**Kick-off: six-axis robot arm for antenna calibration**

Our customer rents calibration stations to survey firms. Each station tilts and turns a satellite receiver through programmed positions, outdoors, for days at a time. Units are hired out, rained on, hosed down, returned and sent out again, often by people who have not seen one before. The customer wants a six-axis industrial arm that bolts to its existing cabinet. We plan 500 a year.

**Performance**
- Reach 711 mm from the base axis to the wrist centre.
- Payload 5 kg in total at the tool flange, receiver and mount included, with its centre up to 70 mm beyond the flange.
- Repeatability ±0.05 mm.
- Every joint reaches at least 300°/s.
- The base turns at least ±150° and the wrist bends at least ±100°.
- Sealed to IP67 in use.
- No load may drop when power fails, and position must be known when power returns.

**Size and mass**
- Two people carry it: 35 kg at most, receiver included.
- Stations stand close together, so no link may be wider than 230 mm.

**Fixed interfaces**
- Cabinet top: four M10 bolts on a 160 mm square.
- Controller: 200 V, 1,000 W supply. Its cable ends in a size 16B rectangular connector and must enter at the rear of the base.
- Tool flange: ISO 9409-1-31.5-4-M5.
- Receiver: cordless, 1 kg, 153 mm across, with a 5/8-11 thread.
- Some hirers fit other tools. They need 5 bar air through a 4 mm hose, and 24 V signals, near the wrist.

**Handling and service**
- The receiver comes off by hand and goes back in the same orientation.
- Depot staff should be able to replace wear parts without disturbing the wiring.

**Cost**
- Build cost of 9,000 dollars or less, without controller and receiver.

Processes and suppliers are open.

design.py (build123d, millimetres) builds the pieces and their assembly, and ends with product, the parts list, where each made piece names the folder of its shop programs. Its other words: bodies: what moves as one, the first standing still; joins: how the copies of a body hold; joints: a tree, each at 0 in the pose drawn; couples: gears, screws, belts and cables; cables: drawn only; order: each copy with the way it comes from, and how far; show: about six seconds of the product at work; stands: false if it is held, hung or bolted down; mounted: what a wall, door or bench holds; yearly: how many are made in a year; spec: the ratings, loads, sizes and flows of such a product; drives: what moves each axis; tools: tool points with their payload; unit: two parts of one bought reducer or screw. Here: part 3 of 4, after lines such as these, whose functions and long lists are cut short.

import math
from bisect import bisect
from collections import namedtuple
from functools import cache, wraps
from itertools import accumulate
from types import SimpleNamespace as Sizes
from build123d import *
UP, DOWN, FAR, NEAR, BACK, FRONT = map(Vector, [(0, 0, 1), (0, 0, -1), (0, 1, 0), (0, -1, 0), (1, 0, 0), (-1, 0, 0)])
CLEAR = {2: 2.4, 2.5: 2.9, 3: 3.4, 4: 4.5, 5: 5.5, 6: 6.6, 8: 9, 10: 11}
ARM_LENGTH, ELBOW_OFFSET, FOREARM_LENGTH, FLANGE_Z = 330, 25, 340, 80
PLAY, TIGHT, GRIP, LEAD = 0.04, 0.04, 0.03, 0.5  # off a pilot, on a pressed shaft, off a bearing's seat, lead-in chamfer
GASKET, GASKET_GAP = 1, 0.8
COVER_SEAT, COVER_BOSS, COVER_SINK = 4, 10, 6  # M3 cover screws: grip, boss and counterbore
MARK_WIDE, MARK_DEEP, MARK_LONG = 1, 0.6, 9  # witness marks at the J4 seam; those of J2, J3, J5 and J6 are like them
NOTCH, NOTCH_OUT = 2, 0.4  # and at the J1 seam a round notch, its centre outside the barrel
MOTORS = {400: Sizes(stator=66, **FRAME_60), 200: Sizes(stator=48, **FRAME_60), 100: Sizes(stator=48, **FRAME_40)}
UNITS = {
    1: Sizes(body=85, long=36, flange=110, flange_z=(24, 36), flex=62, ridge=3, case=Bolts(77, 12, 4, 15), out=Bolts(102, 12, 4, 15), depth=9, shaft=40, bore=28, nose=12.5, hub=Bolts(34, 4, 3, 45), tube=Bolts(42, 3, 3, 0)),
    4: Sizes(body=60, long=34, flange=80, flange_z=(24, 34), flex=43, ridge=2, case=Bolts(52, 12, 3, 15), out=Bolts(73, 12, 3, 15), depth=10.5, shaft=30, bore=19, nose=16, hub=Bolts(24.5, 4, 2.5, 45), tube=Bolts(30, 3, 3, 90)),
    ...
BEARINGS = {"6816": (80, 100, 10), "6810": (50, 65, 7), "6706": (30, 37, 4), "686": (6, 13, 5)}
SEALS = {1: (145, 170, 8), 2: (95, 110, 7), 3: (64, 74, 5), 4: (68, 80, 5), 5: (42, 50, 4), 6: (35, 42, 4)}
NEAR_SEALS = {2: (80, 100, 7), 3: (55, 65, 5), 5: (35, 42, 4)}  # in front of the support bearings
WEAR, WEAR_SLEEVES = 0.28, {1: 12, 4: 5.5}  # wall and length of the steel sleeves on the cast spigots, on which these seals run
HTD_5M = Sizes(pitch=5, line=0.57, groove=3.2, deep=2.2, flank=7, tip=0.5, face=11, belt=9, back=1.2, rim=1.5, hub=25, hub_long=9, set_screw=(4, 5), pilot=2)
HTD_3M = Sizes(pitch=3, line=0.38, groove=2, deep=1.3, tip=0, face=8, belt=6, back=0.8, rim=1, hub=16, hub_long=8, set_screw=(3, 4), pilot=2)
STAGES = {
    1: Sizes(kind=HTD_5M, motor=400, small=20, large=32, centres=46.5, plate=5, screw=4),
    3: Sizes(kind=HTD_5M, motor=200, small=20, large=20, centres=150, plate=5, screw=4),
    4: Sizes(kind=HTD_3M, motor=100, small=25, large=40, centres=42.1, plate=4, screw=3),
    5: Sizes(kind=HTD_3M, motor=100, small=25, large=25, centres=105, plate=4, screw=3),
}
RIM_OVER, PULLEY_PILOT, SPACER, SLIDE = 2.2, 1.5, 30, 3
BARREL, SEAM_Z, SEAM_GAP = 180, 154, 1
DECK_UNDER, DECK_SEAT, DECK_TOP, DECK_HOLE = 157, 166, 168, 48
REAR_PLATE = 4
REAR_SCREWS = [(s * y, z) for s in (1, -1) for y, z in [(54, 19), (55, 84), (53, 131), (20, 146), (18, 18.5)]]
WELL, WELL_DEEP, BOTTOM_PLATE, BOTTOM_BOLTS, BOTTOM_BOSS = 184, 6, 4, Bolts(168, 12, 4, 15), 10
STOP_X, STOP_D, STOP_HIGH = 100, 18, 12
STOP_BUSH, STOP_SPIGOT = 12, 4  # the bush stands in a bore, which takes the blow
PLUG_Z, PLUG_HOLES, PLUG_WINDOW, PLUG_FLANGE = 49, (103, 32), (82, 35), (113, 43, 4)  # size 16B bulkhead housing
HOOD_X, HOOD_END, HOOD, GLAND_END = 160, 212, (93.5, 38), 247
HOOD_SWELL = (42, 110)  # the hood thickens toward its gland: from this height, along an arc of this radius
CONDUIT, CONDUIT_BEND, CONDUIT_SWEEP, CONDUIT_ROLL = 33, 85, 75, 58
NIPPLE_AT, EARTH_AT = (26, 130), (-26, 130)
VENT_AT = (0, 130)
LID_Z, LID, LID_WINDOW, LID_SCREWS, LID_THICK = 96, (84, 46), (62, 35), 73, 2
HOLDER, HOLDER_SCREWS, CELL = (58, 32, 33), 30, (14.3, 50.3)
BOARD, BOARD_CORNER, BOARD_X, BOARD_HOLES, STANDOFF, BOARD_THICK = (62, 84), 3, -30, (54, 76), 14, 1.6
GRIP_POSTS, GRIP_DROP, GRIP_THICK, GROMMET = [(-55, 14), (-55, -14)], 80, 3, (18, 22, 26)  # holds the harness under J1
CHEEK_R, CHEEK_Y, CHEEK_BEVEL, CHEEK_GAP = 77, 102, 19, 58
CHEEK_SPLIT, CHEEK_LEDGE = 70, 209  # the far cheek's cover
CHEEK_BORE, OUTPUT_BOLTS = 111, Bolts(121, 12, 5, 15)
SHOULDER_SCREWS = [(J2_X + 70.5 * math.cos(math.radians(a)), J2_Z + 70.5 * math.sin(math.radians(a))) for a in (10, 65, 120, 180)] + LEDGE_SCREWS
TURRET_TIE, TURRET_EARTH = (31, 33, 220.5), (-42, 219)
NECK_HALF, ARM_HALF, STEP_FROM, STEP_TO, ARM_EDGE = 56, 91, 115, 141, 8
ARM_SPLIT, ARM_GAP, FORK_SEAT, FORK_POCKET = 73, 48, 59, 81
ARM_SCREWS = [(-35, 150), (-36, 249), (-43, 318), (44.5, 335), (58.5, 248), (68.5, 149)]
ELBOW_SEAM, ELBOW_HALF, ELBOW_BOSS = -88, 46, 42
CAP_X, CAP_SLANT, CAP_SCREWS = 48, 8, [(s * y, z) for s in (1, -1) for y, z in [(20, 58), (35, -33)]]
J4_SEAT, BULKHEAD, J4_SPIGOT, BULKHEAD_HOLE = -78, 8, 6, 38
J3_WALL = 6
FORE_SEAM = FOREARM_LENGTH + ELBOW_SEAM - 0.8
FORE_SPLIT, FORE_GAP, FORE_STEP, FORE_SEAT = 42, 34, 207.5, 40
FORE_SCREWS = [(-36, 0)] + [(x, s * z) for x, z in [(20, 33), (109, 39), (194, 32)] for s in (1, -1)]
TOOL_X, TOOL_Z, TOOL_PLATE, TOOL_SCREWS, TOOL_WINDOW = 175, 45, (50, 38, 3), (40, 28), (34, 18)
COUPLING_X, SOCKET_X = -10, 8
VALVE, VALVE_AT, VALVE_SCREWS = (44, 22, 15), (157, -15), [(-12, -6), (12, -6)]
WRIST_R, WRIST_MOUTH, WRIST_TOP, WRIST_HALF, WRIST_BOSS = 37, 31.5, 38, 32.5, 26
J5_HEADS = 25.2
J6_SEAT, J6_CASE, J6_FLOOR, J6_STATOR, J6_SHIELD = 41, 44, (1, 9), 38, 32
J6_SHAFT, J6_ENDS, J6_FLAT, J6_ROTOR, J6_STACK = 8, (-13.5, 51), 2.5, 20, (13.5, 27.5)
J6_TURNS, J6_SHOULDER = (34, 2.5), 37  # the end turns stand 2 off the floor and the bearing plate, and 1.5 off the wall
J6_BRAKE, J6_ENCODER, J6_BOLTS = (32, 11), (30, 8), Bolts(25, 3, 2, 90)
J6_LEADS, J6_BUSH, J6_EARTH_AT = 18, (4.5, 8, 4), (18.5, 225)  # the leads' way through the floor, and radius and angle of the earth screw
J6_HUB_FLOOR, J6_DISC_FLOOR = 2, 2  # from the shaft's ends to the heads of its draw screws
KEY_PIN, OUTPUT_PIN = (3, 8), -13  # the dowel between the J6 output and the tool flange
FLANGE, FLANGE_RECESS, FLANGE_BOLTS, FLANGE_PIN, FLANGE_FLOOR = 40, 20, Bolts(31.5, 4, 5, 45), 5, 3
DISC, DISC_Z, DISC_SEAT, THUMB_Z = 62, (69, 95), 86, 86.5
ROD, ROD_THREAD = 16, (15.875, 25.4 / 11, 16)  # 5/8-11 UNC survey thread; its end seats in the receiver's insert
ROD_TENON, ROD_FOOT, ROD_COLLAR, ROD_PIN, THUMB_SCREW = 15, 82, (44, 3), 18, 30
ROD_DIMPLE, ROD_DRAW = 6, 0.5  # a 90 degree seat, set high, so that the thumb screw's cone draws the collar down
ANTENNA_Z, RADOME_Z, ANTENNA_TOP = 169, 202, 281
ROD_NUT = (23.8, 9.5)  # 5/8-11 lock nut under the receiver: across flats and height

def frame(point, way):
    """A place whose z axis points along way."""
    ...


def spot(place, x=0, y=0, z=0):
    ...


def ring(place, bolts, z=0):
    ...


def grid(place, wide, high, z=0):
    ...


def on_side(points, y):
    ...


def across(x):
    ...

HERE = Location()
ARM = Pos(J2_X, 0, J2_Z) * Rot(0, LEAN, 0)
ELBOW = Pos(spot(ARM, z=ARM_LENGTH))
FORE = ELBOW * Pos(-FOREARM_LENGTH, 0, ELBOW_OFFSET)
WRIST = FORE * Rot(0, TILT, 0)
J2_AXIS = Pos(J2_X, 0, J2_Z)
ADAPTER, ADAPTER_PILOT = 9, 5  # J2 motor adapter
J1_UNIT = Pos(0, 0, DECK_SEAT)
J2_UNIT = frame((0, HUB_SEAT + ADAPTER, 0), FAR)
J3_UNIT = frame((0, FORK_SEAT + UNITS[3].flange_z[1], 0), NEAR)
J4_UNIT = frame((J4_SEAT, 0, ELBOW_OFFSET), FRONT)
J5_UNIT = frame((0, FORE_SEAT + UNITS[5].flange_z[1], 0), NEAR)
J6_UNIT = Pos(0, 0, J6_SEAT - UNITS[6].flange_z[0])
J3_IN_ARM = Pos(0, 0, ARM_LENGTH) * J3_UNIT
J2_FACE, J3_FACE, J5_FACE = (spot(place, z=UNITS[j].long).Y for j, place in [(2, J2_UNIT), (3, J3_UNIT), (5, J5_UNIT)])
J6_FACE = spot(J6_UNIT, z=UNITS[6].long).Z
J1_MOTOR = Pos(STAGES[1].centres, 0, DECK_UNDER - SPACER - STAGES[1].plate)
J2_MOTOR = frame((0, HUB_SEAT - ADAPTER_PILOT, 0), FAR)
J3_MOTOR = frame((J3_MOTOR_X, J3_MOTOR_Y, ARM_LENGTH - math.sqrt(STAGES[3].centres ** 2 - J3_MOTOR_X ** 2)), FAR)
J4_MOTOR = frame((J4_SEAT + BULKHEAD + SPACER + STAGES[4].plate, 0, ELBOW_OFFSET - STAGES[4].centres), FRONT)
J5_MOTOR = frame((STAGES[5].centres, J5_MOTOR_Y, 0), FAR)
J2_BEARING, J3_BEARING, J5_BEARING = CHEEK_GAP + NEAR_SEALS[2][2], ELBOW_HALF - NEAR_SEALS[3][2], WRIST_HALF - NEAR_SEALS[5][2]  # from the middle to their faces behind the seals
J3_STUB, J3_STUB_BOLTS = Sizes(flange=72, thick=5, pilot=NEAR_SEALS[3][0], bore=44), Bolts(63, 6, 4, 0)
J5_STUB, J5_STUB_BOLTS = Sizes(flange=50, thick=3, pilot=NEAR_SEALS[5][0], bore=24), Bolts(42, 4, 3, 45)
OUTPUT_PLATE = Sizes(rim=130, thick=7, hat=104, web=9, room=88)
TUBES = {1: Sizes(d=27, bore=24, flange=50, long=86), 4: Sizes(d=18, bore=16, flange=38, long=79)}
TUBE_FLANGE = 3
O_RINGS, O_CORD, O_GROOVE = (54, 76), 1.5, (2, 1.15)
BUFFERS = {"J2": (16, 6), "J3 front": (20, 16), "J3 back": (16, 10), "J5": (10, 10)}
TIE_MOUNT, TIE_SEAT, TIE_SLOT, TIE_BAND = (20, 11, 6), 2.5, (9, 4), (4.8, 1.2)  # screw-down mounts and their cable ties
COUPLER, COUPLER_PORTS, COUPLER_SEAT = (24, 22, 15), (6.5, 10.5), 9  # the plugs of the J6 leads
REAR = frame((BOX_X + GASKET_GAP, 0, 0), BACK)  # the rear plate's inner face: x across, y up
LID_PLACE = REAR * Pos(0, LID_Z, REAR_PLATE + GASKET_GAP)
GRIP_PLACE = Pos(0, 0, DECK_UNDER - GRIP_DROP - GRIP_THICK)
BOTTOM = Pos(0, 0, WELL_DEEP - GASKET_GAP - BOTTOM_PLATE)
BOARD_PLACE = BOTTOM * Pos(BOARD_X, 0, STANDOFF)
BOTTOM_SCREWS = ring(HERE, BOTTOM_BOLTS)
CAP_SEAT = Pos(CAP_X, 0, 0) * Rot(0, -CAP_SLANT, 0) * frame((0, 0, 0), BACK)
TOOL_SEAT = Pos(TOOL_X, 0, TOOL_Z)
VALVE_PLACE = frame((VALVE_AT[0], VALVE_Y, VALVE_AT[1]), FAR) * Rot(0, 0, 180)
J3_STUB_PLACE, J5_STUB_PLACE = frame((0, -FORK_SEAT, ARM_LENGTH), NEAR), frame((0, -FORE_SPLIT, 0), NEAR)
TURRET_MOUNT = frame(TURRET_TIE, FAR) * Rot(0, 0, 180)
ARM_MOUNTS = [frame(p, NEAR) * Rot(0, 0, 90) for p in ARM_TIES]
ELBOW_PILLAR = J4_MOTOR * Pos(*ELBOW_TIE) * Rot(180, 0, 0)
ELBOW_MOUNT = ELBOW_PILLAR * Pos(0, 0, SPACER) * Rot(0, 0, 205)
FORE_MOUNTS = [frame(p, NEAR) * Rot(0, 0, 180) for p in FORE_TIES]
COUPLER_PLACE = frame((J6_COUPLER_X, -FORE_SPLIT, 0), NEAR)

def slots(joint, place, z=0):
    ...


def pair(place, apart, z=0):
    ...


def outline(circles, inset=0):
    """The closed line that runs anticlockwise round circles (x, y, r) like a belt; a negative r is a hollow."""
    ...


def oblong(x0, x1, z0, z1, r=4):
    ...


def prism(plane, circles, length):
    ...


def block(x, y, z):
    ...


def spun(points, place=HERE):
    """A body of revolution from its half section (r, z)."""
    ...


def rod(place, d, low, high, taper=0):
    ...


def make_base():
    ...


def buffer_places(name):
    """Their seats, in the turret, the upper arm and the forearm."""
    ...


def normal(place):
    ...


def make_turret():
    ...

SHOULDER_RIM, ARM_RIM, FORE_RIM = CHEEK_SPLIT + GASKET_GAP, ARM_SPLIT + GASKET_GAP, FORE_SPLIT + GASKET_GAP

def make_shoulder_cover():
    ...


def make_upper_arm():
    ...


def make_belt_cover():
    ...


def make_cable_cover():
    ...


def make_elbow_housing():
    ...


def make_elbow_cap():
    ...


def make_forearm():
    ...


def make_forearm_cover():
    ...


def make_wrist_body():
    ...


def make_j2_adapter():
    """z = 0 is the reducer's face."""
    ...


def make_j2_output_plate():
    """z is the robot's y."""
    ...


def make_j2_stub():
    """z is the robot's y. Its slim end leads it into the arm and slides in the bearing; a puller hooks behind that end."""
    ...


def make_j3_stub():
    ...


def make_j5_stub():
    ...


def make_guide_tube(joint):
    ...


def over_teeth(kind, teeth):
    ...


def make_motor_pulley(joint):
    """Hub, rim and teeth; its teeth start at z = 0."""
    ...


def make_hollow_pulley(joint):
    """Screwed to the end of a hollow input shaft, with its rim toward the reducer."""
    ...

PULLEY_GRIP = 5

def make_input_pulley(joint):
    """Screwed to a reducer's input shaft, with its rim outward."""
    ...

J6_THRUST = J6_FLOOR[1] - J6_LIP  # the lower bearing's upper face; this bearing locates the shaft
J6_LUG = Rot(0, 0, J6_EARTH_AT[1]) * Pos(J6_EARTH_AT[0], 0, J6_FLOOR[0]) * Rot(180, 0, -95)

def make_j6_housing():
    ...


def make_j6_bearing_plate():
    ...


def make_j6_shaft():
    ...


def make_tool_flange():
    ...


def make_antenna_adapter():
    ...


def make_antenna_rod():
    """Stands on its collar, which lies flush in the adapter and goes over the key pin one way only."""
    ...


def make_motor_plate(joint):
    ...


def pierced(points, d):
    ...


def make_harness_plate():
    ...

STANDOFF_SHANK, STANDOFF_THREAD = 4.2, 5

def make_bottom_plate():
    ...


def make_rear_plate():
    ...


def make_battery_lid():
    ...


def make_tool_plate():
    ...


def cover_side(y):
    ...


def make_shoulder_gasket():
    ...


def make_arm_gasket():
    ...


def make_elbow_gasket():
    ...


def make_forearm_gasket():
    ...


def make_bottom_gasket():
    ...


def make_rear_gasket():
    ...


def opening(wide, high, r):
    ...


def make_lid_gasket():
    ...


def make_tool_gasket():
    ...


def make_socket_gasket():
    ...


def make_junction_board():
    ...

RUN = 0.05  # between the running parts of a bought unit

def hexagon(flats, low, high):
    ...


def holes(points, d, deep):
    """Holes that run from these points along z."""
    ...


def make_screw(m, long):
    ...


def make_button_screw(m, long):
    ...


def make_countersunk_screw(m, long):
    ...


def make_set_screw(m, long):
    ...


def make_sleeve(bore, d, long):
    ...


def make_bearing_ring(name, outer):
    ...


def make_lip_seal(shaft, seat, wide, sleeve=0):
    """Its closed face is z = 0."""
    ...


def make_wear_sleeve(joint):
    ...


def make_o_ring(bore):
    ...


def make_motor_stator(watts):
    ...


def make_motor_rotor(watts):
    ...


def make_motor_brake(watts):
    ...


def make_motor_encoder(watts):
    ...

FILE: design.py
@cache
def make_circular_spline(joint):
    """The reducer's fixed part, with one ring of its crossed roller bearing."""
    u = UNITS[joint]
    r, flex = u.body / 2 - PLAY / 2, u.flex / 2 + RUN
    with BuildPart() as case:
        if joint in TUBES:
            z = u.flange_z[0] + 1
            add(spun([(u.shaft / 2 + RUN, 0), (r, 0), (r, z), (r + u.ridge, z + u.ridge), (r, z + 2 * u.ridge), (flex, z + 2 * u.ridge), (flex, 4), (u.shaft / 2 + RUN, 4)]))
            holes(ring(HERE, u.case), u.case.m, u.depth)
        else:
            (z0, z1), flange = u.flange_z, u.flange / 2
            inner = u.shaft / 2 + RUN if joint in STAGES else flex
            cap = [(flex, 0), (inner, 0), (inner, -u.cap), (u.spigot / 2 - PLAY / 2, -u.cap), (u.spigot / 2 - PLAY / 2, 0)][joint not in STAGES and 2:] if u.cap else [(flex, 0)]
            front = [(r, z0), (flange, z0)] if z0 else [(flange, 0)]
            back = [(flange, z1), (r, z1), (r, u.body_z)] if z1 < u.body_z else [(flange, z1)]
            back = [(flange, z1), (u.snout / 2, z1), (u.snout / 2, u.body_z)] if joint == 6 else back
            add(spun([*cap, *[(r, 0)][:z0 > 0], *front, *back, (flex, u.body_z), (flex, u.ridge_z + u.ridge), (flex + u.ridge, u.ridge_z), (flex, u.ridge_z - u.ridge)]))
            if joint == 6:
                holes([Vector(0, 0, u.body_z)], SEALS[6][1], -SEALS[6][2])
                holes([Vector(0, u.snout / 2 + NOTCH_OUT, u.body_z)], NOTCH, -MARK_LONG / 2)
            holes(ring(HERE, u.case, z0), CLEAR[u.case.m], z1 - z0)
    return case.part


@cache
def make_flexspline(joint):
    """The reducer's thin cup with its output flange."""
    u = UNITS[joint]
    flex = u.flex / 2 - PLAY / 2
    with BuildPart() as output:
        if joint in TUBES:
            r, (z0, z1) = u.body / 2 + RUN, u.flange_z
            z, out = z0 + 1, u.flange / 2 - PLAY / 2
            top = z + 2 * u.ridge + RUN
            add(spun([(r, z0), (out, z0), (out, z1), (u.bore / 2, z1), (u.bore / 2, z1 - 7), (u.shaft / 2 + RUN, z1 - 7), (u.shaft / 2 + RUN, z1 - 12), (flex - 0.7, z1 - 12), (flex - 0.7, 6), (flex, 6), (flex, top), (r, top), (r + u.ridge, z + u.ridge), (r, z)]))
            holes(ring(HERE, u.out, z0), CLEAR[u.out.m], z1 - z0)
            holes(ring(HERE, u.tube, z1), 3, -6)
        else:
            add(spun([(flex - 0.7, 0.3), (flex, 0.3), (flex, u.ridge_z - u.ridge), (flex + u.ridge, u.ridge_z), (flex, u.ridge_z + u.ridge), (flex, u.long), (u.centre / 2, u.long), (u.centre / 2, u.cup), (flex - 0.7, u.cup)]))
            holes(ring(HERE, u.out, u.long), u.out.m, -u.depth)
            if joint == 6:
                holes([Vector(OUTPUT_PIN, 0, u.long)], KEY_PIN[0], -KEY_PIN[1] / 2)
    return output.part


def keyed_bore(low, high):
    """The J6 shaft's section at its flats."""
    return rod(HERE, BEARINGS["686"][0], low, high) - block((J6_FLAT + 0.02, 5), (-5, 5), (low - 1, high + 1))


J2_SHAFT_END, J2_HUB_FLOOR = MOTORS[400].shaft_long - ADAPTER - ADAPTER_PILOT, 3


@cache
def make_wave_generator(joint):
    u = UNITS[joint]
    cam = u.flex - 1.6
    with BuildPart() as wave:
        if joint in TUBES:
            add([rod(HERE, u.shaft - 0.02, -u.nose, u.long - 7.1), rod(HERE, cam, 7, 15)])
            add(rod(HERE, u.bore, -u.nose, u.long), mode=Mode.SUBTRACT)
            holes(ring(HERE, u.hub, -u.nose), u.hub.m, 9)
        elif joint in STAGES:
            add([rod(HERE, u.shaft - 0.02, -u.nose, u.cup - 0.1), rod(HERE, cam, *u.cam)])
            holes(ring(HERE, u.hub, -u.nose), u.hub.m, 8.5)
        elif joint == 2:
            motor = MOTORS[400]
            add([rod(HERE, 26, -6, J2_SHAFT_END + J2_HUB_FLOOR), rod(HERE, cam, *u.cam)])
            holes([Vector()], CLEAR[5], u.cup)
            add([rod(HERE, motor.shaft, -6, J2_SHAFT_END), block((0, motor.key_top + 0.3), (-motor.key / 2, motor.key / 2), (-6, J2_SHAFT_END))], mode=Mode.SUBTRACT)
        else:
            end = J6_ENDS[1] - J6_UNIT.position.Z
            add([rod(HERE, cam, *u.cam), rod(HERE, 12, u.cam[1], end + J6_HUB_FLOOR)])
            holes([Vector()], CLEAR[3], u.cup)
            add(keyed_bore(0, end), mode=Mode.SUBTRACT)
    return wave.part


@cache
def make_belt(joint):
    """From the motor's pulley at the origin to the reducer's along x."""
    stage = STAGES[joint]
    kind = stage.kind
    small, large = (over_teeth(kind, teeth) / 2 for teeth in (stage.small, stage.large))
    wheels = [(0, 0, small), (stage.centres, 0, large)]
    with BuildPart() as belt:
        with BuildSketch():
            add(Face(outline(wheels, -kind.back), [outline(wheels)]))
            for span in outline(wheels).edges().filter_by(GeomType.LINE):
                with Locations([span.position_at(s, PositionMode.LENGTH) for s in range(3 * kind.pitch, int(span.length) - 3 * kind.pitch, kind.pitch)]):
                    Circle(0.9 * kind.back)
        extrude(amount=kind.belt)
    return belt.part


@cache
def make_j6_stator():
    (low, high), r, (turns, over) = J6_STACK, J6_ROTOR / 2, J6_TURNS
    out = J6_STATOR / 2 - PLAY / 2
    with BuildPart() as stator:
        add(spun([(r + 0.4, low), (r + 1.5, low), (r + 1.5, low - over), (turns / 2, low - over), (turns / 2, low), (out, low), (out, high), (turns / 2, high), (turns / 2, high + over), (r + 1.5, high + over), (r + 1.5, high), (r + 0.4, high)]))
    return stator.part


J6_DISC, J6_HUB, BRAKE_ROOM, ENCODER_PILOT = 18, 8, 4, 1
BRAKE_PILOT = J6_THRUST - BEARINGS["686"][2] - J6_FLOOR[0]
ENCODER_HUB = J6_FLOOR[0] - J6_BRAKE[1] - J6_ENDS[0] + J6_DISC_FLOOR


@cache
def make_j6_brake():
    """Hangs from z = 0. Its spigot centres it in the bearing's seat and shuts the outer ring in."""
    d, long = J6_BRAKE
    with BuildPart() as brake:
        add([rod(HERE, d, -long, 0), rod(HERE, BEARINGS["686"][1] - PLAY, 0, BRAKE_PILOT)])
        add([rod(HERE, J6_DISC + 1, -long, BRAKE_ROOM - long), rod(HERE, J6_HUB + 2, -long, BRAKE_PILOT)], mode=Mode.SUBTRACT)
        holes(ring(HERE, J6_BOLTS), CLEAR[2], -long)
    return brake.part


@cache
def make_j6_brake_disc():
    long = J6_BRAKE[1]
    with BuildPart() as disc:
        add([rod(HERE, J6_HUB, -long, BRAKE_PILOT), rod(HERE, J6_DISC, ENCODER_PILOT + 0.5 - long, BRAKE_ROOM - 0.1 - long)])
        add([keyed_bore(-long, 0), rod(HERE, BEARINGS["686"][0], -0.5, BRAKE_PILOT)], mode=Mode.SUBTRACT)
    return disc.part


@cache
def make_j6_encoder():
    """Hangs from z = 0, centred in the brake; its lead leaves by the tab."""
    d, long = J6_ENCODER
    with BuildPart() as encoder:
        add([rod(HERE, d, -long, 0), rod(HERE, J6_DISC + 1 - PLAY, 0, ENCODER_PILOT), block((-4, 4), (-17, -12), (-4, 0))])
        add([rod(HERE, J6_DISC + 1, -4, -1.5), rod(HERE, J6_HUB + 2, -long, ENCODER_PILOT)], mode=Mode.SUBTRACT)
        holes(ring(HERE, J6_BOLTS), CLEAR[2], -long)
    return encoder.part


@cache
def make_j6_encoder_disc():
    """Its floor stands clear of the shaft's end, so the draw screw clamps it, the brake's hub and the bearing against the shaft's shoulder."""
    with BuildPart() as disc:
        add([rod(HERE, J6_HUB, -ENCODER_HUB, 0), rod(HERE, J6_DISC, -3.9, -2)])
        holes([Vector()], CLEAR[3], -ENCODER_HUB)
        add(keyed_bore(J6_DISC_FLOOR - 0.5 - ENCODER_HUB, 0), mode=Mode.SUBTRACT)
    return disc.part


@cache
def make_buffer(name):
    d, high = BUFFERS[name]
    with BuildPart() as part:
        add(spun([(0, -5), (2, -5), (2, 0), (d / 2, 0), (d / 2, high - 1.5), (d / 2 - 1.5, high), (0, high)]))
    return part.part


@cache
def make_dowel(d, long):
    with BuildPart() as pin:
        add(spun([(0, 0), (d / 2 - 0.5, 0), (d / 2, 0.5), (d / 2, long - 0.5), (d / 2 - 0.5, long), (0, long)]))
    return pin.part


PLUG = REAR * Pos(0, PLUG_Z, REAR_PLATE)
PLUG_SEAM, PLUG_END, PLUG_GLAND = (x - PLUG.position.X for x in (HOOD_X, HOOD_END, GLAND_END))


@cache
def make_plug_socket():
    """The bulkhead housing with its contact insert; z points out of the rear plate."""
    seat = Plane.XY.offset(GASKET_GAP)
    with BuildPart() as socket:
        with BuildSketch(seat):
            RectangleRounded(*PLUG_FLANGE[:2], 4)
            pierced(grid(HERE, *PLUG_HOLES), CLEAR[4])
        extrude(amount=PLUG_FLANGE[2] - GASKET_GAP)
        with BuildSketch(seat):
            RectangleRounded(*HOOD, 4)
        extrude(amount=PLUG_SEAM - 2 - GASKET_GAP)
        with BuildSketch(seat):
            RectangleRounded(PLUG_WINDOW[0] - 4, PLUG_WINDOW[1] - 3, 3)
        extrude(amount=-14 - GASKET_GAP)
    return socket.part


@cache
def make_plug_seal():
    with BuildPart() as seal:
        with BuildSketch(Plane.XY.offset(PLUG_SEAM - 2)):
            RectangleRounded(*HOOD, 4)
        extrude(amount=2.5)
    return seal.part


@cache
def make_plug_hood():
    with BuildPart() as hood:
        for z, narrower in [(PLUG_SEAM + 0.5, 0), (PLUG_END - 22, 1), (PLUG_END, 12)]:
            with BuildSketch(Plane.XY.offset(z)):
                RectangleRounded(HOOD[0] - narrower, HOOD[1] + 2 * (z > PLUG_SEAM + 1), 4)
        loft(ruled=True)
        start, r = HOOD_SWELL
        swell = Solid.make_loft([Plane.XY.offset(z) * opening(HOOD[0] - narrower, HOOD[1] + 4, 2) for z, narrower in [(start, 9), (PLUG_END - 22, 9), (PLUG_END, 20)]], ruled=True)
        add(swell & rod(frame((0, 0, start + r + 0.5), FAR), 2 * r, -HOOD[1], HOOD[1]))
        add(rod(frame((0, 0, PLUG_SEAM + 5), BACK), 6, -HOOD[0] / 2 - 5, HOOD[0] / 2 + 5))
        holes([Vector(0, 0, PLUG_END)], 32, -12)
    return hood.part


@cache
def make_plug_lever():
    half = HOOD[0] / 2
    with BuildPart() as lever:
        for hand in (1, -1):
            with BuildSketch(Plane((hand * half, 0, PLUG_SEAM + 1), FAR, BACK)):
                Circle(12)
                with Locations((0, 4)):
                    Circle(3, mode=Mode.SUBTRACT)
                with Locations((7, 0)):
                    SlotCenterToCenter(14, 11, mode=Mode.SUBTRACT)
                with Locations((-14, -4)):
                    Rectangle(18, 9)
            extrude(amount=hand)
        add(block((-half - 1, half + 1), (-23, -22), (PLUG_SEAM - 7.5, PLUG_SEAM + 1.5)))
    return lever.part


@cache
def make_gland():
    with BuildPart() as gland:
        add(spun([(0, PLUG_END - 10), (16, PLUG_END - 10), (16, PLUG_END), (19, PLUG_END), (19, PLUG_END + 12), (22, PLUG_END + 12), (22, PLUG_GLAND - 5), (18.5, PLUG_GLAND), (0, PLUG_GLAND)]))
        add([hexagon(42, PLUG_END, PLUG_END + 8), hexagon(44, PLUG_END + 12, PLUG_GLAND - 9)])
    return gland.part


@cache
def make_conduit():
    """Corrugated, and drooping from the gland toward the controller."""
    step, r = 3, CONDUIT / 2
    def hoop(angle, radius):
        return Wire.make_circle(radius, Plane(Pos(0, -CONDUIT_BEND, PLUG_GLAND) * Rot(angle, 0, 0) * Pos(0, CONDUIT_BEND, 0)))
    with BuildPart() as conduit:
        add(Solid.make_loft([hoop(a + share * step, r - drop) for a in range(0, CONDUIT_SWEEP, step) for share, drop in [(0, 0), (0.45, 0), (0.72, 1.8)]], ruled=True))
    return conduit.part


@cache
def make_fitting(m, flats, neck, nose, long, passage):
    """An air fitting, vent or socket that screws into a plate at z = 0."""
    with BuildPart() as fitting:
        add([rod(HERE, m, -7, 0), hexagon(flats, 0, 4), spun([(0, 4), (neck / 2, 4), (neck / 2, 0.6 * long), (nose / 2, 0.6 * long + 1), (nose / 2, long), (0, long)])])
        holes([Vector(0, 0, long)], nose / 2, -long - 7 if passage else -2)
    return fitting.part


@cache
def make_lock_nut(m, flats, *_):
    with BuildPart() as nut:
        add(hexagon(flats, -3, 0))
        holes([Vector()], m, -3)
    return nut.part


@cache
def make_standoff():
    with BuildPart() as standoff:
        add(rod(HERE, STANDOFF_SHANK, 0, STANDOFF))
        holes([Vector(0, 0, STANDOFF)], 3, -STANDOFF_THREAD)
    return standoff.part


PILLARS = {3: (5.5, 6, 9), 4: (7, 8, 10)}  # across flats, stud and tapped depth


@cache
def make_pillar(m, long):
    """A hexagon pillar; it stands on z = 0 with its stud below."""
    flats, stud, deep = PILLARS[m]
    with BuildPart() as pillar:
        add([hexagon(flats, 0, long), spun([(0, -stud), (0.38 * m, -stud), (m / 2, 0.12 * m - stud), (m / 2, 0), (0, 0)])])
        holes([Vector(0, 0, long)], m, -deep)
    return pillar.part


@cache
def make_nut(m, flats, high):
    with BuildPart() as nut:
        add(hexagon(flats, 0, high))
        holes([Vector()], m, high)
    return nut.part


@cache
def make_tie_mount():
    (long, wide, high), (x, roof), (band, thick) = TIE_MOUNT, TIE_SLOT, TIE_BAND
    with BuildPart() as mount:
        add(prism(Plane.XY, oblong(-wide / 2, long - wide / 2, -wide / 2, wide / 2, 2), high))
        add(block((x - band / 2 - 0.2, x + band / 2 + 0.2), (-wide, wide), (roof - thick - 0.3, roof)), mode=Mode.SUBTRACT)
        holes([Vector()], CLEAR[4], high)
        holes([Vector(0, 0, TIE_SEAT)], 8, high)
    return mount.part


@cache
def make_cable_tie(bundle):
    """Drawn tight through its mount and round a bundle of this diameter."""
    (_, wide, high), (x, roof), (band, thick) = TIE_MOUNT, TIE_SLOT, TIE_BAND
    loop = [(-wide / 2, roof + 1, 1), (wide / 2, roof + 1, 1), (0, high + bundle / 2, bundle / 2)]
    with BuildPart() as tie:
        with BuildSketch(across(x)):
            add(Face(outline(loop, -thick), [outline(loop)]))
        extrude(amount=band / 2, both=True)
    return tie.part


@cache
def make_coupler():
    """Two keyed plug pairs side by side in one holder, with a screw between them."""
    long, wide, high = COUPLER
    with BuildPart() as coupler:
        add(prism(across(-long / 2), oblong(-wide / 2, wide / 2, 0, high, 2), long))
        holes([Vector()], CLEAR[4], high)
        holes([Vector(0, 0, COUPLER_SEAT)], 7.5, high)
    return coupler.part


@cache
def make_grommet():
    bore, groove, rim = (d / 2 for d in GROMMET)
    with BuildPart() as grommet:
        add(spun([(bore, -2), (rim, -2), (rim, 0), (groove, 0), (groove, GRIP_THICK), (rim, GRIP_THICK), (rim, GRIP_THICK + 2), (bore, GRIP_THICK + 2)]))
    return grommet.part


LUG_THICK = 0.8


@cache
def make_earth_lug(m):
    with BuildPart() as lug:
        with BuildSketch():
            with Locations((m / 2, 0)):
                SlotCenterToCenter(m, 2 * m)
            Circle(m / 2 + 0.15, mode=Mode.SUBTRACT)
        extrude(amount=LUG_THICK)
        add(rod(frame((1.5 * m, 0, 0.4 * m), BACK), 0.8 * m, 0, 1.5 * m))
    return lug.part


def cell_places():
    return [frame((-CELL[1] / 2, y, -z), BACK) for y in (-8, 8) for z in (10, 25)]


@cache
def make_cell_holder():
    wide, high, deep = HOLDER
    with BuildPart() as holder:
        add(block((-wide / 2, wide / 2), (-high / 2, high / 2), (-deep, 0)))
        add([rod(place, CELL[0] + 0.3, 0, CELL[1]) for place in cell_places()], mode=Mode.SUBTRACT)
        add([block((-CELL[1] / 2, CELL[1] / 2), sorted((p.position.Y, 3 * p.position.Y)), (p.position.Z - 6.8, p.position.Z + 6.8)) for p in cell_places()], mode=Mode.SUBTRACT)
        holes(pair(HERE, HOLDER_SCREWS), 3, -6)
    return holder.part


@cache
def make_cell():
    (d, long), r = CELL, CELL[0] / 2
    with BuildPart() as cell:
        add(spun([(0, 0), (r - 0.4, 0), (r, 0.5), (r, long - 1.7), (r - 0.4, long - 1.2), (2.55, long - 1.2), (2.55, long), (0, long)]))
    return cell.part


@cache
def make_valve():
    wide, high, thick = VALVE
    with BuildPart() as valve:
        with BuildSketch():
            RectangleRounded(wide, high, 3)
            pierced(VALVE_SCREWS, CLEAR[3])
        extrude(amount=thick)
        add([rod(Pos(x, high / 2 - 5, 0), 8, -6, 0) for x in (-12, 0, 12)])
    return valve.part


THUMB_TIP = 0.6  # radius of the flat on its cone point


@cache
def make_thumb_screw():
    shank = THUMB_SCREW
    with BuildPart() as screw:
        add(spun([(0, -shank), (THUMB_TIP, -shank), (2.5, 2.5 - THUMB_TIP - shank), (2.5, 0), (4.5, 0), (5, 0.5), (5, 8.5), (4.5, 9), (0, 9)]))
        with PolarLocations(5, 16):
            Cylinder(0.5, 9, align=(Align.CENTER, Align.CENTER, Align.MIN), mode=Mode.SUBTRACT)
    return screw.part


def on_antenna(angle, r, z):
    return frame(spot(Rot(0, 0, angle), 0, -r, ANTENNA_Z + z), spot(Rot(0, 0, angle), 0, -1, -0.2))

ANTENNA_KEYS, ANTENNA_LIGHTS, LIGHT = [on_antenna(a, 61.5, 17) for a in (-28, -13)], [on_antenna(4 + 9 * k, 61, 13) for k in range(4)], (3.5, 2)


@cache
def make_antenna_base():
    with BuildPart() as base:
        add(spun([(0, ANTENNA_Z), (55, ANTENNA_Z), (59, ANTENNA_Z + 1.5), (61, ANTENNA_Z + 5), (65, RADOME_Z - 10), (68, RADOME_Z - 5), (75, RADOME_Z), (0, RADOME_Z)]))
        holes([Vector(0, 0, ANTENNA_Z)], ROD_THREAD[0], ROD_THREAD[2])
        add([rod(place, 11, 0, 6) for place in ANTENNA_KEYS] + [rod(place, LIGHT[0], 0, 6) for place in ANTENNA_LIGHTS], mode=Mode.SUBTRACT)
    return base.part


@cache
def make_antenna_key():
    with BuildPart() as key:
        add(spun([(0, 0), (5.5, 0), (5.5, 2.5), (4.5, 3.2), (0, 3.5)]))
    return key.part


@cache
def make_radome():
    with BuildPart() as radome:
        with BuildSketch(Plane.XZ) as half:
            Polygon((0, RADOME_Z), (76.5, RADOME_Z), (72.5, ANTENNA_TOP - 11), (62, ANTENNA_TOP - 3), (0, ANTENNA_TOP), align=None)
            fillet([v for v in half.vertices() if v.X > 1], 2)
        revolve(axis=Axis.Z)
    return radome.part


DRIVES = {1: J1_UNIT, 2: ARM * J2_UNIT, 3: ARM * J3_IN_ARM, 4: ELBOW * J4_UNIT, 5: FORE * J5_UNIT, 6: WRIST * J6_UNIT}
OUTPUTS = {**DRIVES, 2: J2_AXIS * J2_UNIT, 3: ELBOW * J3_UNIT, 5: WRIST * J5_UNIT}
MOTOR_AT = {1: J1_MOTOR, 2: ARM * J2_MOTOR, 3: ARM * J3_MOTOR, 4: ELBOW * J4_MOTOR, 5: FORE * J5_MOTOR}
WATTS = {2: 400, **{j: stage.motor for j, stage in STAGES.items()}}
STATOR_AT = {j: place * Rot(0, 0, {2: 180, 3: 180, 4: -90}.get(j, 0)) for j, place in MOTOR_AT.items()}
TOOL, ALONG_ARM = normal(WRIST), normal(ARM)
FLIP = Rot(180, 0, 0)
SQUEEZE = (GASKET - GASKET_GAP) / 2
J2_PLATE, J2_STUB_AT = J2_AXIS * cover_side(0), ARM * cover_side(0)
CAP = ELBOW * CAP_SEAT * Pos(0, 0, GASKET_GAP)
TOOL_TOP = FORE * TOOL_SEAT * Pos(0, 0, GASKET_GAP + TOOL_PLATE[2])
REAR_TOP = REAR * Pos(0, 0, REAR_PLATE)
MOUNTS = {"turret": [TURRET_MOUNT], "upper arm": [ARM * place for place in ARM_MOUNTS], "elbow": [ELBOW * ELBOW_MOUNT], "forearm": [FORE * place for place in FORE_MOUNTS]}
TIES = {"Trunk": (18, [MOUNTS["turret"][0], MOUNTS["upper arm"][0]]), "Arm": (14, MOUNTS["upper arm"][1:]), "Forearm": (12, [*MOUNTS["elbow"], MOUNTS["forearm"][0]]), "Wrist": (8, MOUNTS["forearm"][1:])}
BUFFER_AT = {name: [link * place for place in buffer_places(name)] for name, link in zip(BUFFERS, (HERE, ARM, ARM, FORE))}
# The earth lugs lie on bare metal: the paint is masked under them.
EARTH_LUGS = [REAR_TOP * Pos(*EARTH_AT), REAR * Pos(*EARTH_AT) * Rot(180, 0, 135), frame((TURRET_EARTH[0], CHEEK_SPLIT, TURRET_EARTH[1]), FAR)]
EARTH_NUT = (4, 7, 3.2)
J6_EARTH = WRIST * J6_LUG
THUMB_AT = WRIST * frame(((ROD_DIMPLE + PLAY - ROD_TENON) / 2 - ROD_DRAW - THUMB_TIP - THUMB_SCREW, 0, THUMB_Z), FRONT)
LID_SEATS = [grid(LID_PLACE, LID_SCREWS, LID[1] - 12, LID_THICK), pair(LID_PLACE, HOLDER_SCREWS, LID_THICK)]
BRAKE_AT = WRIST * Pos(0, 0, J6_FLOOR[0])
ENCODER_AT = BRAKE_AT * Pos(0, 0, -J6_BRAKE[1])
NIPPLE, VENT, COUPLING, SIGNAL = (10, 14, 13, 9, 30, True), (10, 14, 12, 10, 7, False), (8, 10, 9, 8, 9, True), (12, 14, 13, 12, 8, False)
NIPPLE_CAP = (NIPPLE[3], 17)
SEALING_WASHER = (3.2, 7, 1)


def motor_pulley_at(joint):
    return MOTOR_AT[joint] * Pos(0, 0, MOTORS[WATTS[joint]].shaft_long - STAGES[joint].kind.face)


def input_pulley_at(joint):
    kind, nose = STAGES[joint].kind, UNITS[joint].nose
    return DRIVES[joint] * (Pos(0, 0, -nose - kind.rim) * FLIP if joint in TUBES else Pos(0, 0, PULLEY_PILOT - nose - kind.face))


def belt_at(joint):
    kind, wheel = STAGES[joint].kind, motor_pulley_at(joint)
    way = normal(wheel)
    toward = DRIVES[joint].position - wheel.position
    return Plane(spot(wheel, z=(kind.face - kind.belt) / 2), toward - way * toward.dot(way), way).location


def set_screw_at(joint):
    """Its tip bears on the motor's shaft."""
    kind = STAGES[joint].kind
    return motor_pulley_at(joint) * frame((0, MOTORS[WATTS[joint]].shaft / 2 - 0.01 + kind.set_screw[1], -kind.rim - kind.hub_long / 2), FAR)


def pillar_places(joint):
    return [frame(p, -normal(MOTOR_AT[joint])) for p in slots(joint, MOTOR_AT[joint], STAGES[joint].plate + SPACER)]


def within(link, points):
    return [spot(link, *p) for p in points]


# ---- Screws: the body that carries them, size, length, their seats and the way that their heads look
Screws = namedtuple("Screws", "body m long seats way standard", defaults=["ISO4762"])


def screw_ring(body, place, bolts, z, long, hand=1):
    return Screws(body, bolts.m, long, ring(place, bolts, z), normal(place) * hand)


def motor_screws(body, joint, long):
    motor = MOTORS[WATTS[joint]]
    return screw_ring(body, MOTOR_AT[joint], motor.bolts, -motor.flange, long, -1)


def cover_screws(body, link, points, y):
    return Screws(body, 3, 12, within(link, on_side(points, y + math.copysign(COVER_SEAT, y))), FAR if y > 0 else NEAR)


def mount_screws(body):
    return Screws(body, 4, 8, [spot(place, z=TIE_SEAT) for place in MOUNTS[body]], normal(MOUNTS[body][0]), "ISO7380")


SCREWS = {
    "J1 case screw": screw_ring("base", DRIVES[1], UNITS[1].case, DECK_UNDER - DECK_SEAT, 16, -1),
    "J1 output screw": screw_ring("turret", DRIVES[1], UNITS[1].out, UNITS[1].flange_z[0], 20, -1),
    "J1 tube screw": screw_ring("turret", DRIVES[1], UNITS[1].tube, UNITS[1].long + TUBE_FLANGE, 8),
    "J1 pulley screw": screw_ring("J1 input", input_pulley_at(1), UNITS[1].hub, HTD_5M.face, 20),
    "J1 motor screw": motor_screws("base", 1, 12),
    "J1 plate screw": Screws("base", 4, 12, slots(1, J1_MOTOR), DOWN),
    "Harness plate screw": Screws("base", 4, 10, within(GRIP_PLACE, GRIP_POSTS), DOWN),
    "Stop screw": Screws("base", 8, 30, [Vector(STOP_X, 0, SEAM_Z + STOP_HIGH)], UP, "ISO7380"),
    "Rear plate screw": Screws("base", 4, 12, within(REAR_TOP, REAR_SCREWS), BACK, "ISO10642"),
    "Socket screw": Screws("base", 4, 8, grid(PLUG, *PLUG_HOLES, PLUG_FLANGE[2]), BACK),
    "Earth screw": Screws("base", 4, 10, [spot(EARTH_LUGS[0], z=LUG_THICK)], BACK),
    "Lid screw": Screws("base", 3, 8, [p + BACK * SEALING_WASHER[2] for p in LID_SEATS[0]], BACK, "ISO7380"),
    "Holder screw": Screws("base", 3, 8, [p + BACK * SEALING_WASHER[2] for p in LID_SEATS[1]], BACK, "ISO7380"),
    "Board screw": Screws("base", 3, 6, grid(BOARD_PLACE, *BOARD_HOLES, BOARD_THICK), UP),
    "Bottom plate screw": Screws("base", 4, 12, within(BOTTOM, BOTTOM_SCREWS), DOWN, "ISO10642"),
    "J2 motor screw": motor_screws("upper arm", 2, 12),
    "J2 draw screw": Screws("J2 rotor", 5, 12, [spot(DRIVES[2], z=J2_SHAFT_END + J2_HUB_FLOOR)], FAR),
    "J2 case screw": screw_ring("upper arm", DRIVES[2], UNITS[2].case, UNITS[2].flange_z[1], 30),
    "J2 output screw": screw_ring("turret", OUTPUTS[2], UNITS[2].out, UNITS[2].long + OUTPUT_PLATE.web, 20),
    "J2 plate screw": screw_ring("turret", J2_PLATE, OUTPUT_BOLTS, CHEEK_SPLIT + OUTPUT_PLATE.thick, 16),
    "Turret earth screw": Screws("turret", 4, 8, [spot(EARTH_LUGS[2], z=LUG_THICK)], FAR),
    "Turret mount screw": mount_screws("turret"),
    "Shoulder cover screw": cover_screws("turret", HERE, SHOULDER_SCREWS, SHOULDER_RIM),
    "J3 case screw": screw_ring("upper arm", DRIVES[3], UNITS[3].case, 0, 16, -1),
    "J3 output screw": screw_ring("elbow", OUTPUTS[3], UNITS[3].out, UNITS[3].long + J3_WALL - 1, 12),
    "J3 stub screw": screw_ring("upper arm", ARM * J3_STUB_PLACE, J3_STUB_BOLTS, J3_STUB.thick, 12),
    "J3 pulley screw": screw_ring("J3 input", input_pulley_at(3), UNITS[3].hub, HTD_5M.face - PULLEY_PILOT - PULLEY_GRIP, 12, -1),
    "J3 motor screw": motor_screws("upper arm", 3, 12),
    "J3 plate screw": Screws("upper arm", 4, 12, slots(3, MOTOR_AT[3], STAGES[3].plate), FAR),
    "Arm mount screw": mount_screws("upper arm"),
    "Belt cover screw": cover_screws("upper arm", ARM, ARM_SCREWS, ARM_RIM),
    "Cable cover screw": cover_screws("upper arm", ARM, ARM_SCREWS, -ARM_RIM),
    "J4 case screw": screw_ring("elbow", DRIVES[4], UNITS[4].case, -BULKHEAD, 16, -1),
    "J4 output screw": screw_ring("forearm", DRIVES[4], UNITS[4].out, UNITS[4].flange_z[0], 16, -1),
    "J4 tube screw": screw_ring("forearm", DRIVES[4], UNITS[4].tube, UNITS[4].long + TUBE_FLANGE, 8),
    "J4 pulley screw": screw_ring("J4 input", input_pulley_at(4), UNITS[4].hub, HTD_3M.face, 16),
    "J4 motor screw": motor_screws("elbow", 4, 10),
    "J4 plate screw": Screws("elbow", 3, 10, slots(4, MOTOR_AT[4]), BACK),
    "Elbow mount screw": mount_screws("elbow"),
    "Elbow cap screw": Screws("elbow", 3, 12, [spot(CAP, *p, COVER_SEAT) for p in CAP_SCREWS], normal(CAP)),
    "J5 case screw": screw_ring("forearm", DRIVES[5], UNITS[5].case, UNITS[5].flange_z[0], 16, -1),
    "J5 output screw": screw_ring("wrist", OUTPUTS[5], UNITS[5].out, UNITS[5].long + J5_FACE - J5_HEADS, 12),
    "J5 stub screw": screw_ring("forearm", FORE * J5_STUB_PLACE, J5_STUB_BOLTS, J5_STUB.thick, 10),
    "J5 pulley screw": screw_ring("J5 input", input_pulley_at(5), UNITS[5].hub, HTD_3M.face - PULLEY_PILOT - PULLEY_GRIP, 12, -1),
    "J5 motor screw": motor_screws("forearm", 5, 10),
    "J5 plate screw": Screws("forearm", 3, 10, slots(5, MOTOR_AT[5], STAGES[5].plate), FAR),
    "Valve screw": Screws("forearm", 3, 20, [spot(FORE * VALVE_PLACE, *p, VALVE[2]) for p in VALVE_SCREWS], FAR),
    "Forearm mount screw": mount_screws("forearm"),
    "Coupler screw": Screws("forearm", 4, 16, [spot(FORE * COUPLER_PLACE, z=COUPLER_SEAT)], NEAR),
    "Tool plate screw": Screws("forearm", 3, 10, grid(TOOL_TOP, *TOOL_SCREWS), UP, "ISO7380"),
    "Far forearm cover screw": cover_screws("forearm", FORE, FORE_SCREWS, FORE_RIM),
    "Near forearm cover screw": cover_screws("forearm", FORE, FORE_SCREWS, -FORE_RIM),
    "J6 brake screw": screw_ring("wrist", ENCODER_AT, J6_BOLTS, -J6_ENCODER[1], 25, -1),
    "J6 earth screw": Screws("wrist", 2.5, 5, [spot(J6_EARTH, z=LUG_THICK)], -TOOL),
    "J6 disc screw": Screws("J6 rotor", 3, 8, [spot(WRIST, z=J6_ENDS[0] - J6_DISC_FLOOR)], -TOOL),
    "J6 draw screw": Screws("J6 rotor", 3, 8, [spot(WRIST, z=J6_ENDS[1] + J6_HUB_FLOOR)], TOOL),
    "J6 case screw": screw_ring("wrist", DRIVES[6], UNITS[6].case, UNITS[6].flange_z[1], 16),
    "J6 output screw": screw_ring("flange", DRIVES[6], UNITS[6].out, UNITS[6].long + FLANGE_FLOOR, 10),
    "Adapter screw": screw_ring("flange", WRIST, FLANGE_BOLTS, DISC_SEAT, 12),
}
# All others go in with thread lock, which also seals the holes that are tapped through a wall.
DRY_SCREWS = ("Turret earth screw", "Lid screw", "Holder screw", "Board screw", "J6 brake screw", "J6 earth screw")


def screws(name):
    row = SCREWS[name]
    screw = {"ISO4762": make_screw, "ISO7380": make_button_screw, "ISO10642": make_countersunk_screw}[row.standard](row.m, row.long)
    return [frame(seat, row.way) * screw for seat in row.seats]


def ties(name):
    bundle, places = TIES[name]
    return [place * make_cable_tie(bundle) for place in places]


if __name__ == "__main__":
    assembly = Compound(children=[
        HERE * make_base(),  # Base-1
        HERE * make_turret(),  # Turret-1
        ARM * make_upper_arm(),  # Upper arm-1
        ELBOW * make_elbow_housing(),  # Elbow housing-1
        FORE * make_forearm(),  # Forearm-1
        WRIST * make_wrist_body(),  # Wrist body-1
        HERE * make_shoulder_cover(),  # Shoulder cover-1
        ARM * make_belt_cover(),  # Belt cover-1
        ARM * make_cable_cover(),  # Cable cover-1
        CAP * make_elbow_cap(),  # Elbow cap-1
        *[place * make_forearm_cover() for place in (FORE, FORE * FLIP)],  # Forearm cover
        cover_side(CHEEK_SPLIT - SQUEEZE) * make_shoulder_gasket(),  # Shoulder gasket-1
        *[ARM * cover_side(y) * make_arm_gasket() for y in (ARM_SPLIT - SQUEEZE, -ARM_RIM - SQUEEZE)],  # Arm gasket
        ELBOW * CAP_SEAT * Pos(0, 0, -SQUEEZE) * make_elbow_gasket(),  # Elbow gasket-1
        *[place * cover_side(FORE_SPLIT - SQUEEZE) * make_forearm_gasket() for place in (FORE, FORE * FLIP)],  # Forearm gasket

        DRIVES[1] * make_circular_spline(1),  # J1 circular spline-1
        OUTPUTS[1] * make_flexspline(1),  # J1 flexspline-1
        DRIVES[1] * make_wave_generator(1),  # J1 wave generator-1
        DRIVES[2] * make_circular_spline(2),  # J2 circular spline-1
        OUTPUTS[2] * make_flexspline(2),  # J2 flexspline-1
        DRIVES[2] * make_wave_generator(2),  # J2 wave generator-1
        DRIVES[3] * make_circular_spline(3),  # J3 circular spline-1
        OUTPUTS[3] * make_flexspline(3),  # J3 flexspline-1
        DRIVES[3] * make_wave_generator(3),  # J3 wave generator-1
        DRIVES[4] * make_circular_spline(4),  # J4 circular spline-1
        OUTPUTS[4] * make_flexspline(4),  # J4 flexspline-1
        DRIVES[4] * make_wave_generator(4),  # J4 wave generator-1
        DRIVES[5] * make_circular_spline(5),  # J5 circular spline-1
        OUTPUTS[5] * make_flexspline(5),  # J5 flexspline-1
        DRIVES[5] * make_wave_generator(5),  # J5 wave generator-1
        DRIVES[6] * make_circular_spline(6),  # J6 circular spline-1
        OUTPUTS[6] * make_flexspline(6),  # J6 flexspline-1
        DRIVES[6] * make_wave_generator(6),  # J6 wave generator-1

        *[STATOR_AT[j] * make_motor_stator(400) for j in (1, 2)],  # Large motor stator
        *[MOTOR_AT[j] * make_motor_rotor(400) for j in (1, 2)],  # Large motor rotor
        *[STATOR_AT[j] * make_motor_brake(400) for j in (1, 2)],  # Large motor brake
        *[STATOR_AT[j] * make_motor_encoder(400) for j in (1, 2)],  # Large motor encoder
        STATOR_AT[3] * make_motor_stator(200),  # Medium motor stator-1
        MOTOR_AT[3] * make_motor_rotor(200),  # Medium motor rotor-1
        STATOR_AT[3] * make_motor_brake(200),  # Medium motor brake-1
        STATOR_AT[3] * make_motor_encoder(200),  # Medium motor encoder-1
        *[STATOR_AT[j] * make_motor_stator(100) for j in (4, 5)],  # Small motor stator
        *[MOTOR_AT[j] * make_motor_rotor(100) for j in (4, 5)],  # Small motor rotor
        *[STATOR_AT[j] * make_motor_brake(100) for j in (4, 5)],  # Small motor brake
        *[STATOR_AT[j] * make_motor_encoder(100) for j in (4, 5)],  # Small motor encoder

        MOTOR_AT[1] * make_motor_plate(1),  # J1 motor plate-1
        MOTOR_AT[3] * make_motor_plate(3),  # J3 motor plate-1
        MOTOR_AT[4] * make_motor_plate(4),  # J4 motor plate-1
        MOTOR_AT[5] * make_motor_plate(5),  # J5 motor plate-1
        *[place * make_pillar(4, SPACER) for place in (*pillar_places(1), ELBOW * ELBOW_PILLAR)],  # Short pillar
        *[place * make_pillar(3, SPACER) for place in pillar_places(4)],  # J4 pillar
        *[motor_pulley_at(j) * make_motor_pulley(1) for j in (1, 3)],  # Large motor pulley
        *[motor_pulley_at(j) * make_motor_pulley(4) for j in (4, 5)],  # Small motor pulley
        *[set_screw_at(j) * make_set_screw(*HTD_5M.set_screw) for j in (1, 3)],  # Large set screw, thread lock
        *[set_screw_at(j) * make_set_screw(*HTD_3M.set_screw) for j in (4, 5)],  # Small set screw, thread lock
        input_pulley_at(1) * make_hollow_pulley(1),  # J1 input pulley-1
        input_pulley_at(3) * make_input_pulley(3),  # J3 input pulley-1
        input_pulley_at(4) * make_hollow_pulley(4),  # J4 input pulley-1
        input_pulley_at(5) * make_input_pulley(5),  # J5 input pulley-1
        belt_at(1) * make_belt(1),  # J1 belt-1
        belt_at(3) * make_belt(3),  # J3 belt-1
        belt_at(4) * make_belt(4),  # J4 belt-1
        belt_at(5) * make_belt(5),  # J5 belt-1
        DRIVES[1] * Pos(0, 0, UNITS[1].long) * make_guide_tube(1),  # J1 guide tube-1
        DRIVES[4] * Pos(0, 0, UNITS[4].long) * make_guide_tube(4),  # J4 guide tube-1

        DRIVES[2] * make_j2_adapter(),  # J2 motor adapter-1
        J2_PLATE * make_j2_output_plate(),  # J2 output plate-1
        J2_STUB_AT * make_j2_stub(),  # J2 stub-1
        ARM * J3_STUB_PLACE * make_j3_stub(),  # J3 stub-1
        FORE * J5_STUB_PLACE * make_j5_stub(),  # J5 stub-1
        MOTOR_AT[2] * Pos(0, 0, O_GROOVE[1] / 2) * make_o_ring(O_RINGS[0]),  # Motor O-ring-1
        DRIVES[2] * Pos(0, 0, -O_GROOVE[1] / 2) * make_o_ring(O_RINGS[1]),  # Reducer O-ring-1
        J2_AXIS * frame((0, -J2_BEARING, 0), NEAR) * make_bearing_ring("6816", True),  # J2 bearing outer ring-1
        J2_AXIS * frame((0, -J2_BEARING, 0), NEAR) * make_bearing_ring("6816", False),  # J2 bearing inner ring-1
        ELBOW * cover_side(-J3_BEARING) * make_bearing_ring("6810", True),  # J3 bearing outer ring-1
        ELBOW * cover_side(-J3_BEARING) * make_bearing_ring("6810", False),  # J3 bearing inner ring-1
        FORE * cover_side(-J5_BEARING) * make_bearing_ring("6706", True),  # J5 bearing outer ring-1
        FORE * cover_side(-J5_BEARING) * make_bearing_ring("6706", False),  # J5 bearing inner ring-1
        Pos(0, 0, SEAM_Z + SEAM_GAP + 1) * make_lip_seal(*SEALS[1], WEAR),  # J1 lip seal-1
        Pos(0, 0, SEAM_Z) * make_wear_sleeve(1),  # J1 wear sleeve-1
        ARM * frame((0, NECK_HALF, 0), NEAR) * make_lip_seal(*SEALS[2]),  # J2 lip seal-1
        ELBOW * frame((0, ELBOW_HALF, 0), NEAR) * make_lip_seal(*SEALS[3]),  # J3 lip seal-1
        FORE * frame((FORE_SEAM, 0, 0), FRONT) * make_lip_seal(*SEALS[4], WEAR),  # J4 lip seal-1
        ELBOW * frame((ELBOW_SEAM, 0, ELBOW_OFFSET), FRONT) * make_wear_sleeve(4),  # J4 wear sleeve-1
        FORE * cover_side(FORE_GAP) * make_lip_seal(*SEALS[5]),  # J5 lip seal-1
        J2_AXIS * frame((0, -CHEEK_GAP, 0), NEAR) * make_lip_seal(*NEAR_SEALS[2]),  # J2 stub seal-1
        ELBOW * cover_side(-ELBOW_HALF) * make_lip_seal(*NEAR_SEALS[3]),  # J3 stub seal-1
        FORE * cover_side(-WRIST_HALF) * make_lip_seal(*NEAR_SEALS[5]),  # J5 stub seal-1
        DRIVES[6] * Pos(0, 0, UNITS[6].body_z) * FLIP * make_lip_seal(*SEALS[6]),  # J6 lip seal-1
        Pos(STOP_X, 0, SEAM_Z - STOP_SPIGOT) * make_sleeve(8.2, STOP_BUSH - PLAY, STOP_HIGH + STOP_SPIGOT),  # J1 stop bush-1
        Pos(STOP_X, 0, SEAM_Z) * make_sleeve(STOP_BUSH - PLAY, STOP_D, STOP_HIGH),  # J1 stop buffer-1
        *[place * make_buffer("J2") for place in BUFFER_AT["J2"]],  # J2 buffer
        BUFFER_AT["J3 front"][0] * make_buffer("J3 front"),  # J3 front buffer-1
        BUFFER_AT["J3 back"][0] * make_buffer("J3 back"),  # J3 back buffer-1
        *[place * make_buffer("J5") for place in BUFFER_AT["J5"]],  # J5 buffer
        *[place * make_tie_mount() for places in MOUNTS.values() for place in places],  # Tie mount
        *ties("Trunk"),  # Trunk cable tie
        *ties("Arm"),  # Arm cable tie
        *ties("Forearm"),  # Forearm cable tie
        *ties("Wrist"),  # Wrist cable tie
        FORE * COUPLER_PLACE * make_coupler(),  # J6 coupler-1
        GRIP_PLACE * make_harness_plate(),  # Harness plate-1
        GRIP_PLACE * make_grommet(),  # Harness grommet-1
        *[frame((x, y, DECK_UNDER), DOWN) * make_pillar(4, GRIP_DROP) for x, y in GRIP_POSTS],  # Long pillar

        WRIST * make_j6_housing(),  # J6 motor housing-1
        WRIST * make_j6_bearing_plate(),  # J6 bearing plate-1
        WRIST * make_j6_shaft(),  # J6 shaft-1
        WRIST * make_j6_stator(),  # J6 stator-1
        WRIST * Pos(0, 0, J6_STACK[0]) * make_sleeve(J6_SHAFT + PLAY, J6_ROTOR, J6_STACK[1] - J6_STACK[0]),  # J6 rotor-1
        *[WRIST * Pos(0, 0, z) * make_bearing_ring("686", True) for z in (J6_THRUST - BEARINGS["686"][2], J6_SHIELD)],  # J6 bearing outer ring
        *[WRIST * Pos(0, 0, z) * make_bearing_ring("686", False) for z in (J6_THRUST - BEARINGS["686"][2], J6_SHIELD)],  # J6 bearing inner ring
        BRAKE_AT * make_j6_brake(),  # J6 brake-1
        BRAKE_AT * make_j6_brake_disc(),  # J6 brake disc-1
        ENCODER_AT * make_j6_encoder(),  # J6 encoder-1
        ENCODER_AT * make_j6_encoder_disc(),  # J6 encoder disc-1
        J6_EARTH * make_earth_lug(2.5),  # J6 earth lug-1
        WRIST * Pos(0, -J6_LEADS, J6_FLOOR[1] - J6_BUSH[2]) * make_sleeve(*J6_BUSH),  # J6 lead bush-1
        *[WRIST * Pos(p) * make_dowel(*KEY_PIN) for p in [(OUTPUT_PIN, 0, J6_FACE - KEY_PIN[1] / 2), (0, ROD_PIN, DISC_Z[1] - KEY_PIN[1] - 0.3)]],  # Key pin
        WRIST * make_tool_flange(),  # Tool flange-1

        BOTTOM * make_bottom_plate(),  # Bottom plate-1
        BOTTOM * Pos(0, 0, BOTTOM_PLATE - SQUEEZE) * make_bottom_gasket(),  # Bottom gasket-1
        *[Pos(p) * make_standoff() for p in grid(BOARD_PLACE, *BOARD_HOLES, -STANDOFF)],  # Standoff
        BOARD_PLACE * make_junction_board(),  # Junction board-1
        REAR * make_rear_plate(),  # Rear plate-1
        REAR * Pos(0, 0, -GASKET_GAP - SQUEEZE) * make_rear_gasket(),  # Rear gasket-1
        LID_PLACE * make_battery_lid(),  # Battery lid-1
        LID_PLACE * Pos(0, 0, -GASKET_GAP - SQUEEZE) * make_lid_gasket(),  # Lid gasket-1
        *[frame(p, BACK) * make_sleeve(*SEALING_WASHER) for p in LID_SEATS[0] + LID_SEATS[1]],  # Sealing washer
        LID_PLACE * make_cell_holder(),  # Cell holder-1
        *[LID_PLACE * place * make_cell() for place in cell_places()],  # Cell
        PLUG * make_plug_socket(),  # Base socket-1
        PLUG * Pos(0, 0, -SQUEEZE) * make_socket_gasket(),  # Socket gasket-1
        PLUG * make_plug_seal(),  # Socket seal-1
        PLUG * make_plug_hood(),  # Plug hood-1
        PLUG * make_plug_lever(),  # Plug lever-1
        PLUG * make_gland(),  # Conduit gland-1
        PLUG * Rot(0, 0, -CONDUIT_ROLL) * make_conduit(),  # Conduit-1
        REAR_TOP * Pos(*NIPPLE_AT) * make_fitting(*NIPPLE),  # Air nipple-1
        REAR_TOP * Pos(*NIPPLE_AT, NIPPLE[4]) * make_dowel(*NIPPLE_CAP),  # Nipple cap-1
        REAR_TOP * Pos(*VENT_AT) * make_fitting(*VENT),  # Exhaust vent-1
        *[REAR * Pos(*p) * make_lock_nut(*NIPPLE) for p in (NIPPLE_AT, VENT_AT)],  # Rear lock nut
        *[place * make_earth_lug(4) for place in EARTH_LUGS],  # Earth lug
        EARTH_LUGS[1] * Pos(0, 0, LUG_THICK) * Rot(0, 0, 30) * make_nut(*EARTH_NUT),  # Earth nut-1
        TOOL_TOP * Pos(0, 0, -TOOL_PLATE[2]) * make_tool_plate(),  # Tool plate-1
        FORE * TOOL_SEAT * Pos(0, 0, -SQUEEZE) * make_tool_gasket(),  # Tool gasket-1
        TOOL_TOP * Pos(COUPLING_X, 0) * make_fitting(*COUPLING),  # Air coupling-1
        TOOL_TOP * Pos(SOCKET_X, 0) * make_fitting(*SIGNAL),  # Signal socket-1
        TOOL_TOP * Pos(COUPLING_X, 0, -TOOL_PLATE[2]) * make_lock_nut(*COUPLING),  # Coupling lock nut-1
        TOOL_TOP * Pos(SOCKET_X, 0, -TOOL_PLATE[2]) * make_lock_nut(*SIGNAL),  # Socket lock nut-1
        FORE * VALVE_PLACE * make_valve(),  # Solenoid valve-1

        WRIST * Pos(FLANGE_BOLTS.circle / 2, 0, FLANGE_Z - 5) * make_dowel(FLANGE_PIN, 12),  # Dowel-1
        WRIST * make_antenna_adapter(),  # Antenna adapter-1
        WRIST * make_antenna_rod(),  # Antenna rod-1
        WRIST * Pos(0, 0, ANTENNA_Z - ROD_NUT[1]) * make_nut(ROD_THREAD[0], *ROD_NUT),  # Antenna nut-1
        THUMB_AT * make_thumb_screw(),  # Thumb screw-1
        WRIST * make_antenna_base(),  # Antenna base-1
        WRIST * make_radome(),  # Radome-1
        *[WRIST * place * make_antenna_key() for place in ANTENNA_KEYS],  # Antenna key
        *[WRIST * place * make_dowel(*LIGHT) for place in ANTENNA_LIGHTS],  # Antenna light

        *screws("J1 case screw"),  # J1 case screw, thread lock
        *screws("J1 output screw"),  # J1 output screw, thread lock
        *screws("J1 tube screw"),  # J1 tube screw, thread lock
        *screws("J1 pulley screw"),  # J1 pulley screw, thread lock
        *screws("J1 motor screw"),  # J1 motor screw, thread lock
        *screws("J1 plate screw"),  # J1 plate screw, thread lock
        *screws("Harness plate screw"),  # Harness plate screw, thread lock
        *screws("Stop screw"),  # Stop screw, thread lock
        *screws("Rear plate screw"),  # Rear plate screw, thread lock
        *screws("Socket screw"),  # Socket screw, thread lock
        *screws("Earth screw"),  # Earth screw, thread lock
        *screws("Lid screw"),  # Lid screw
        *screws("Holder screw"),  # Holder screw
        *screws("Board screw"),  # Board screw
        *screws("Bottom plate screw"),  # Bottom plate screw, thread lock
        *screws("J2 motor screw"),  # J2 motor screw, thread lock
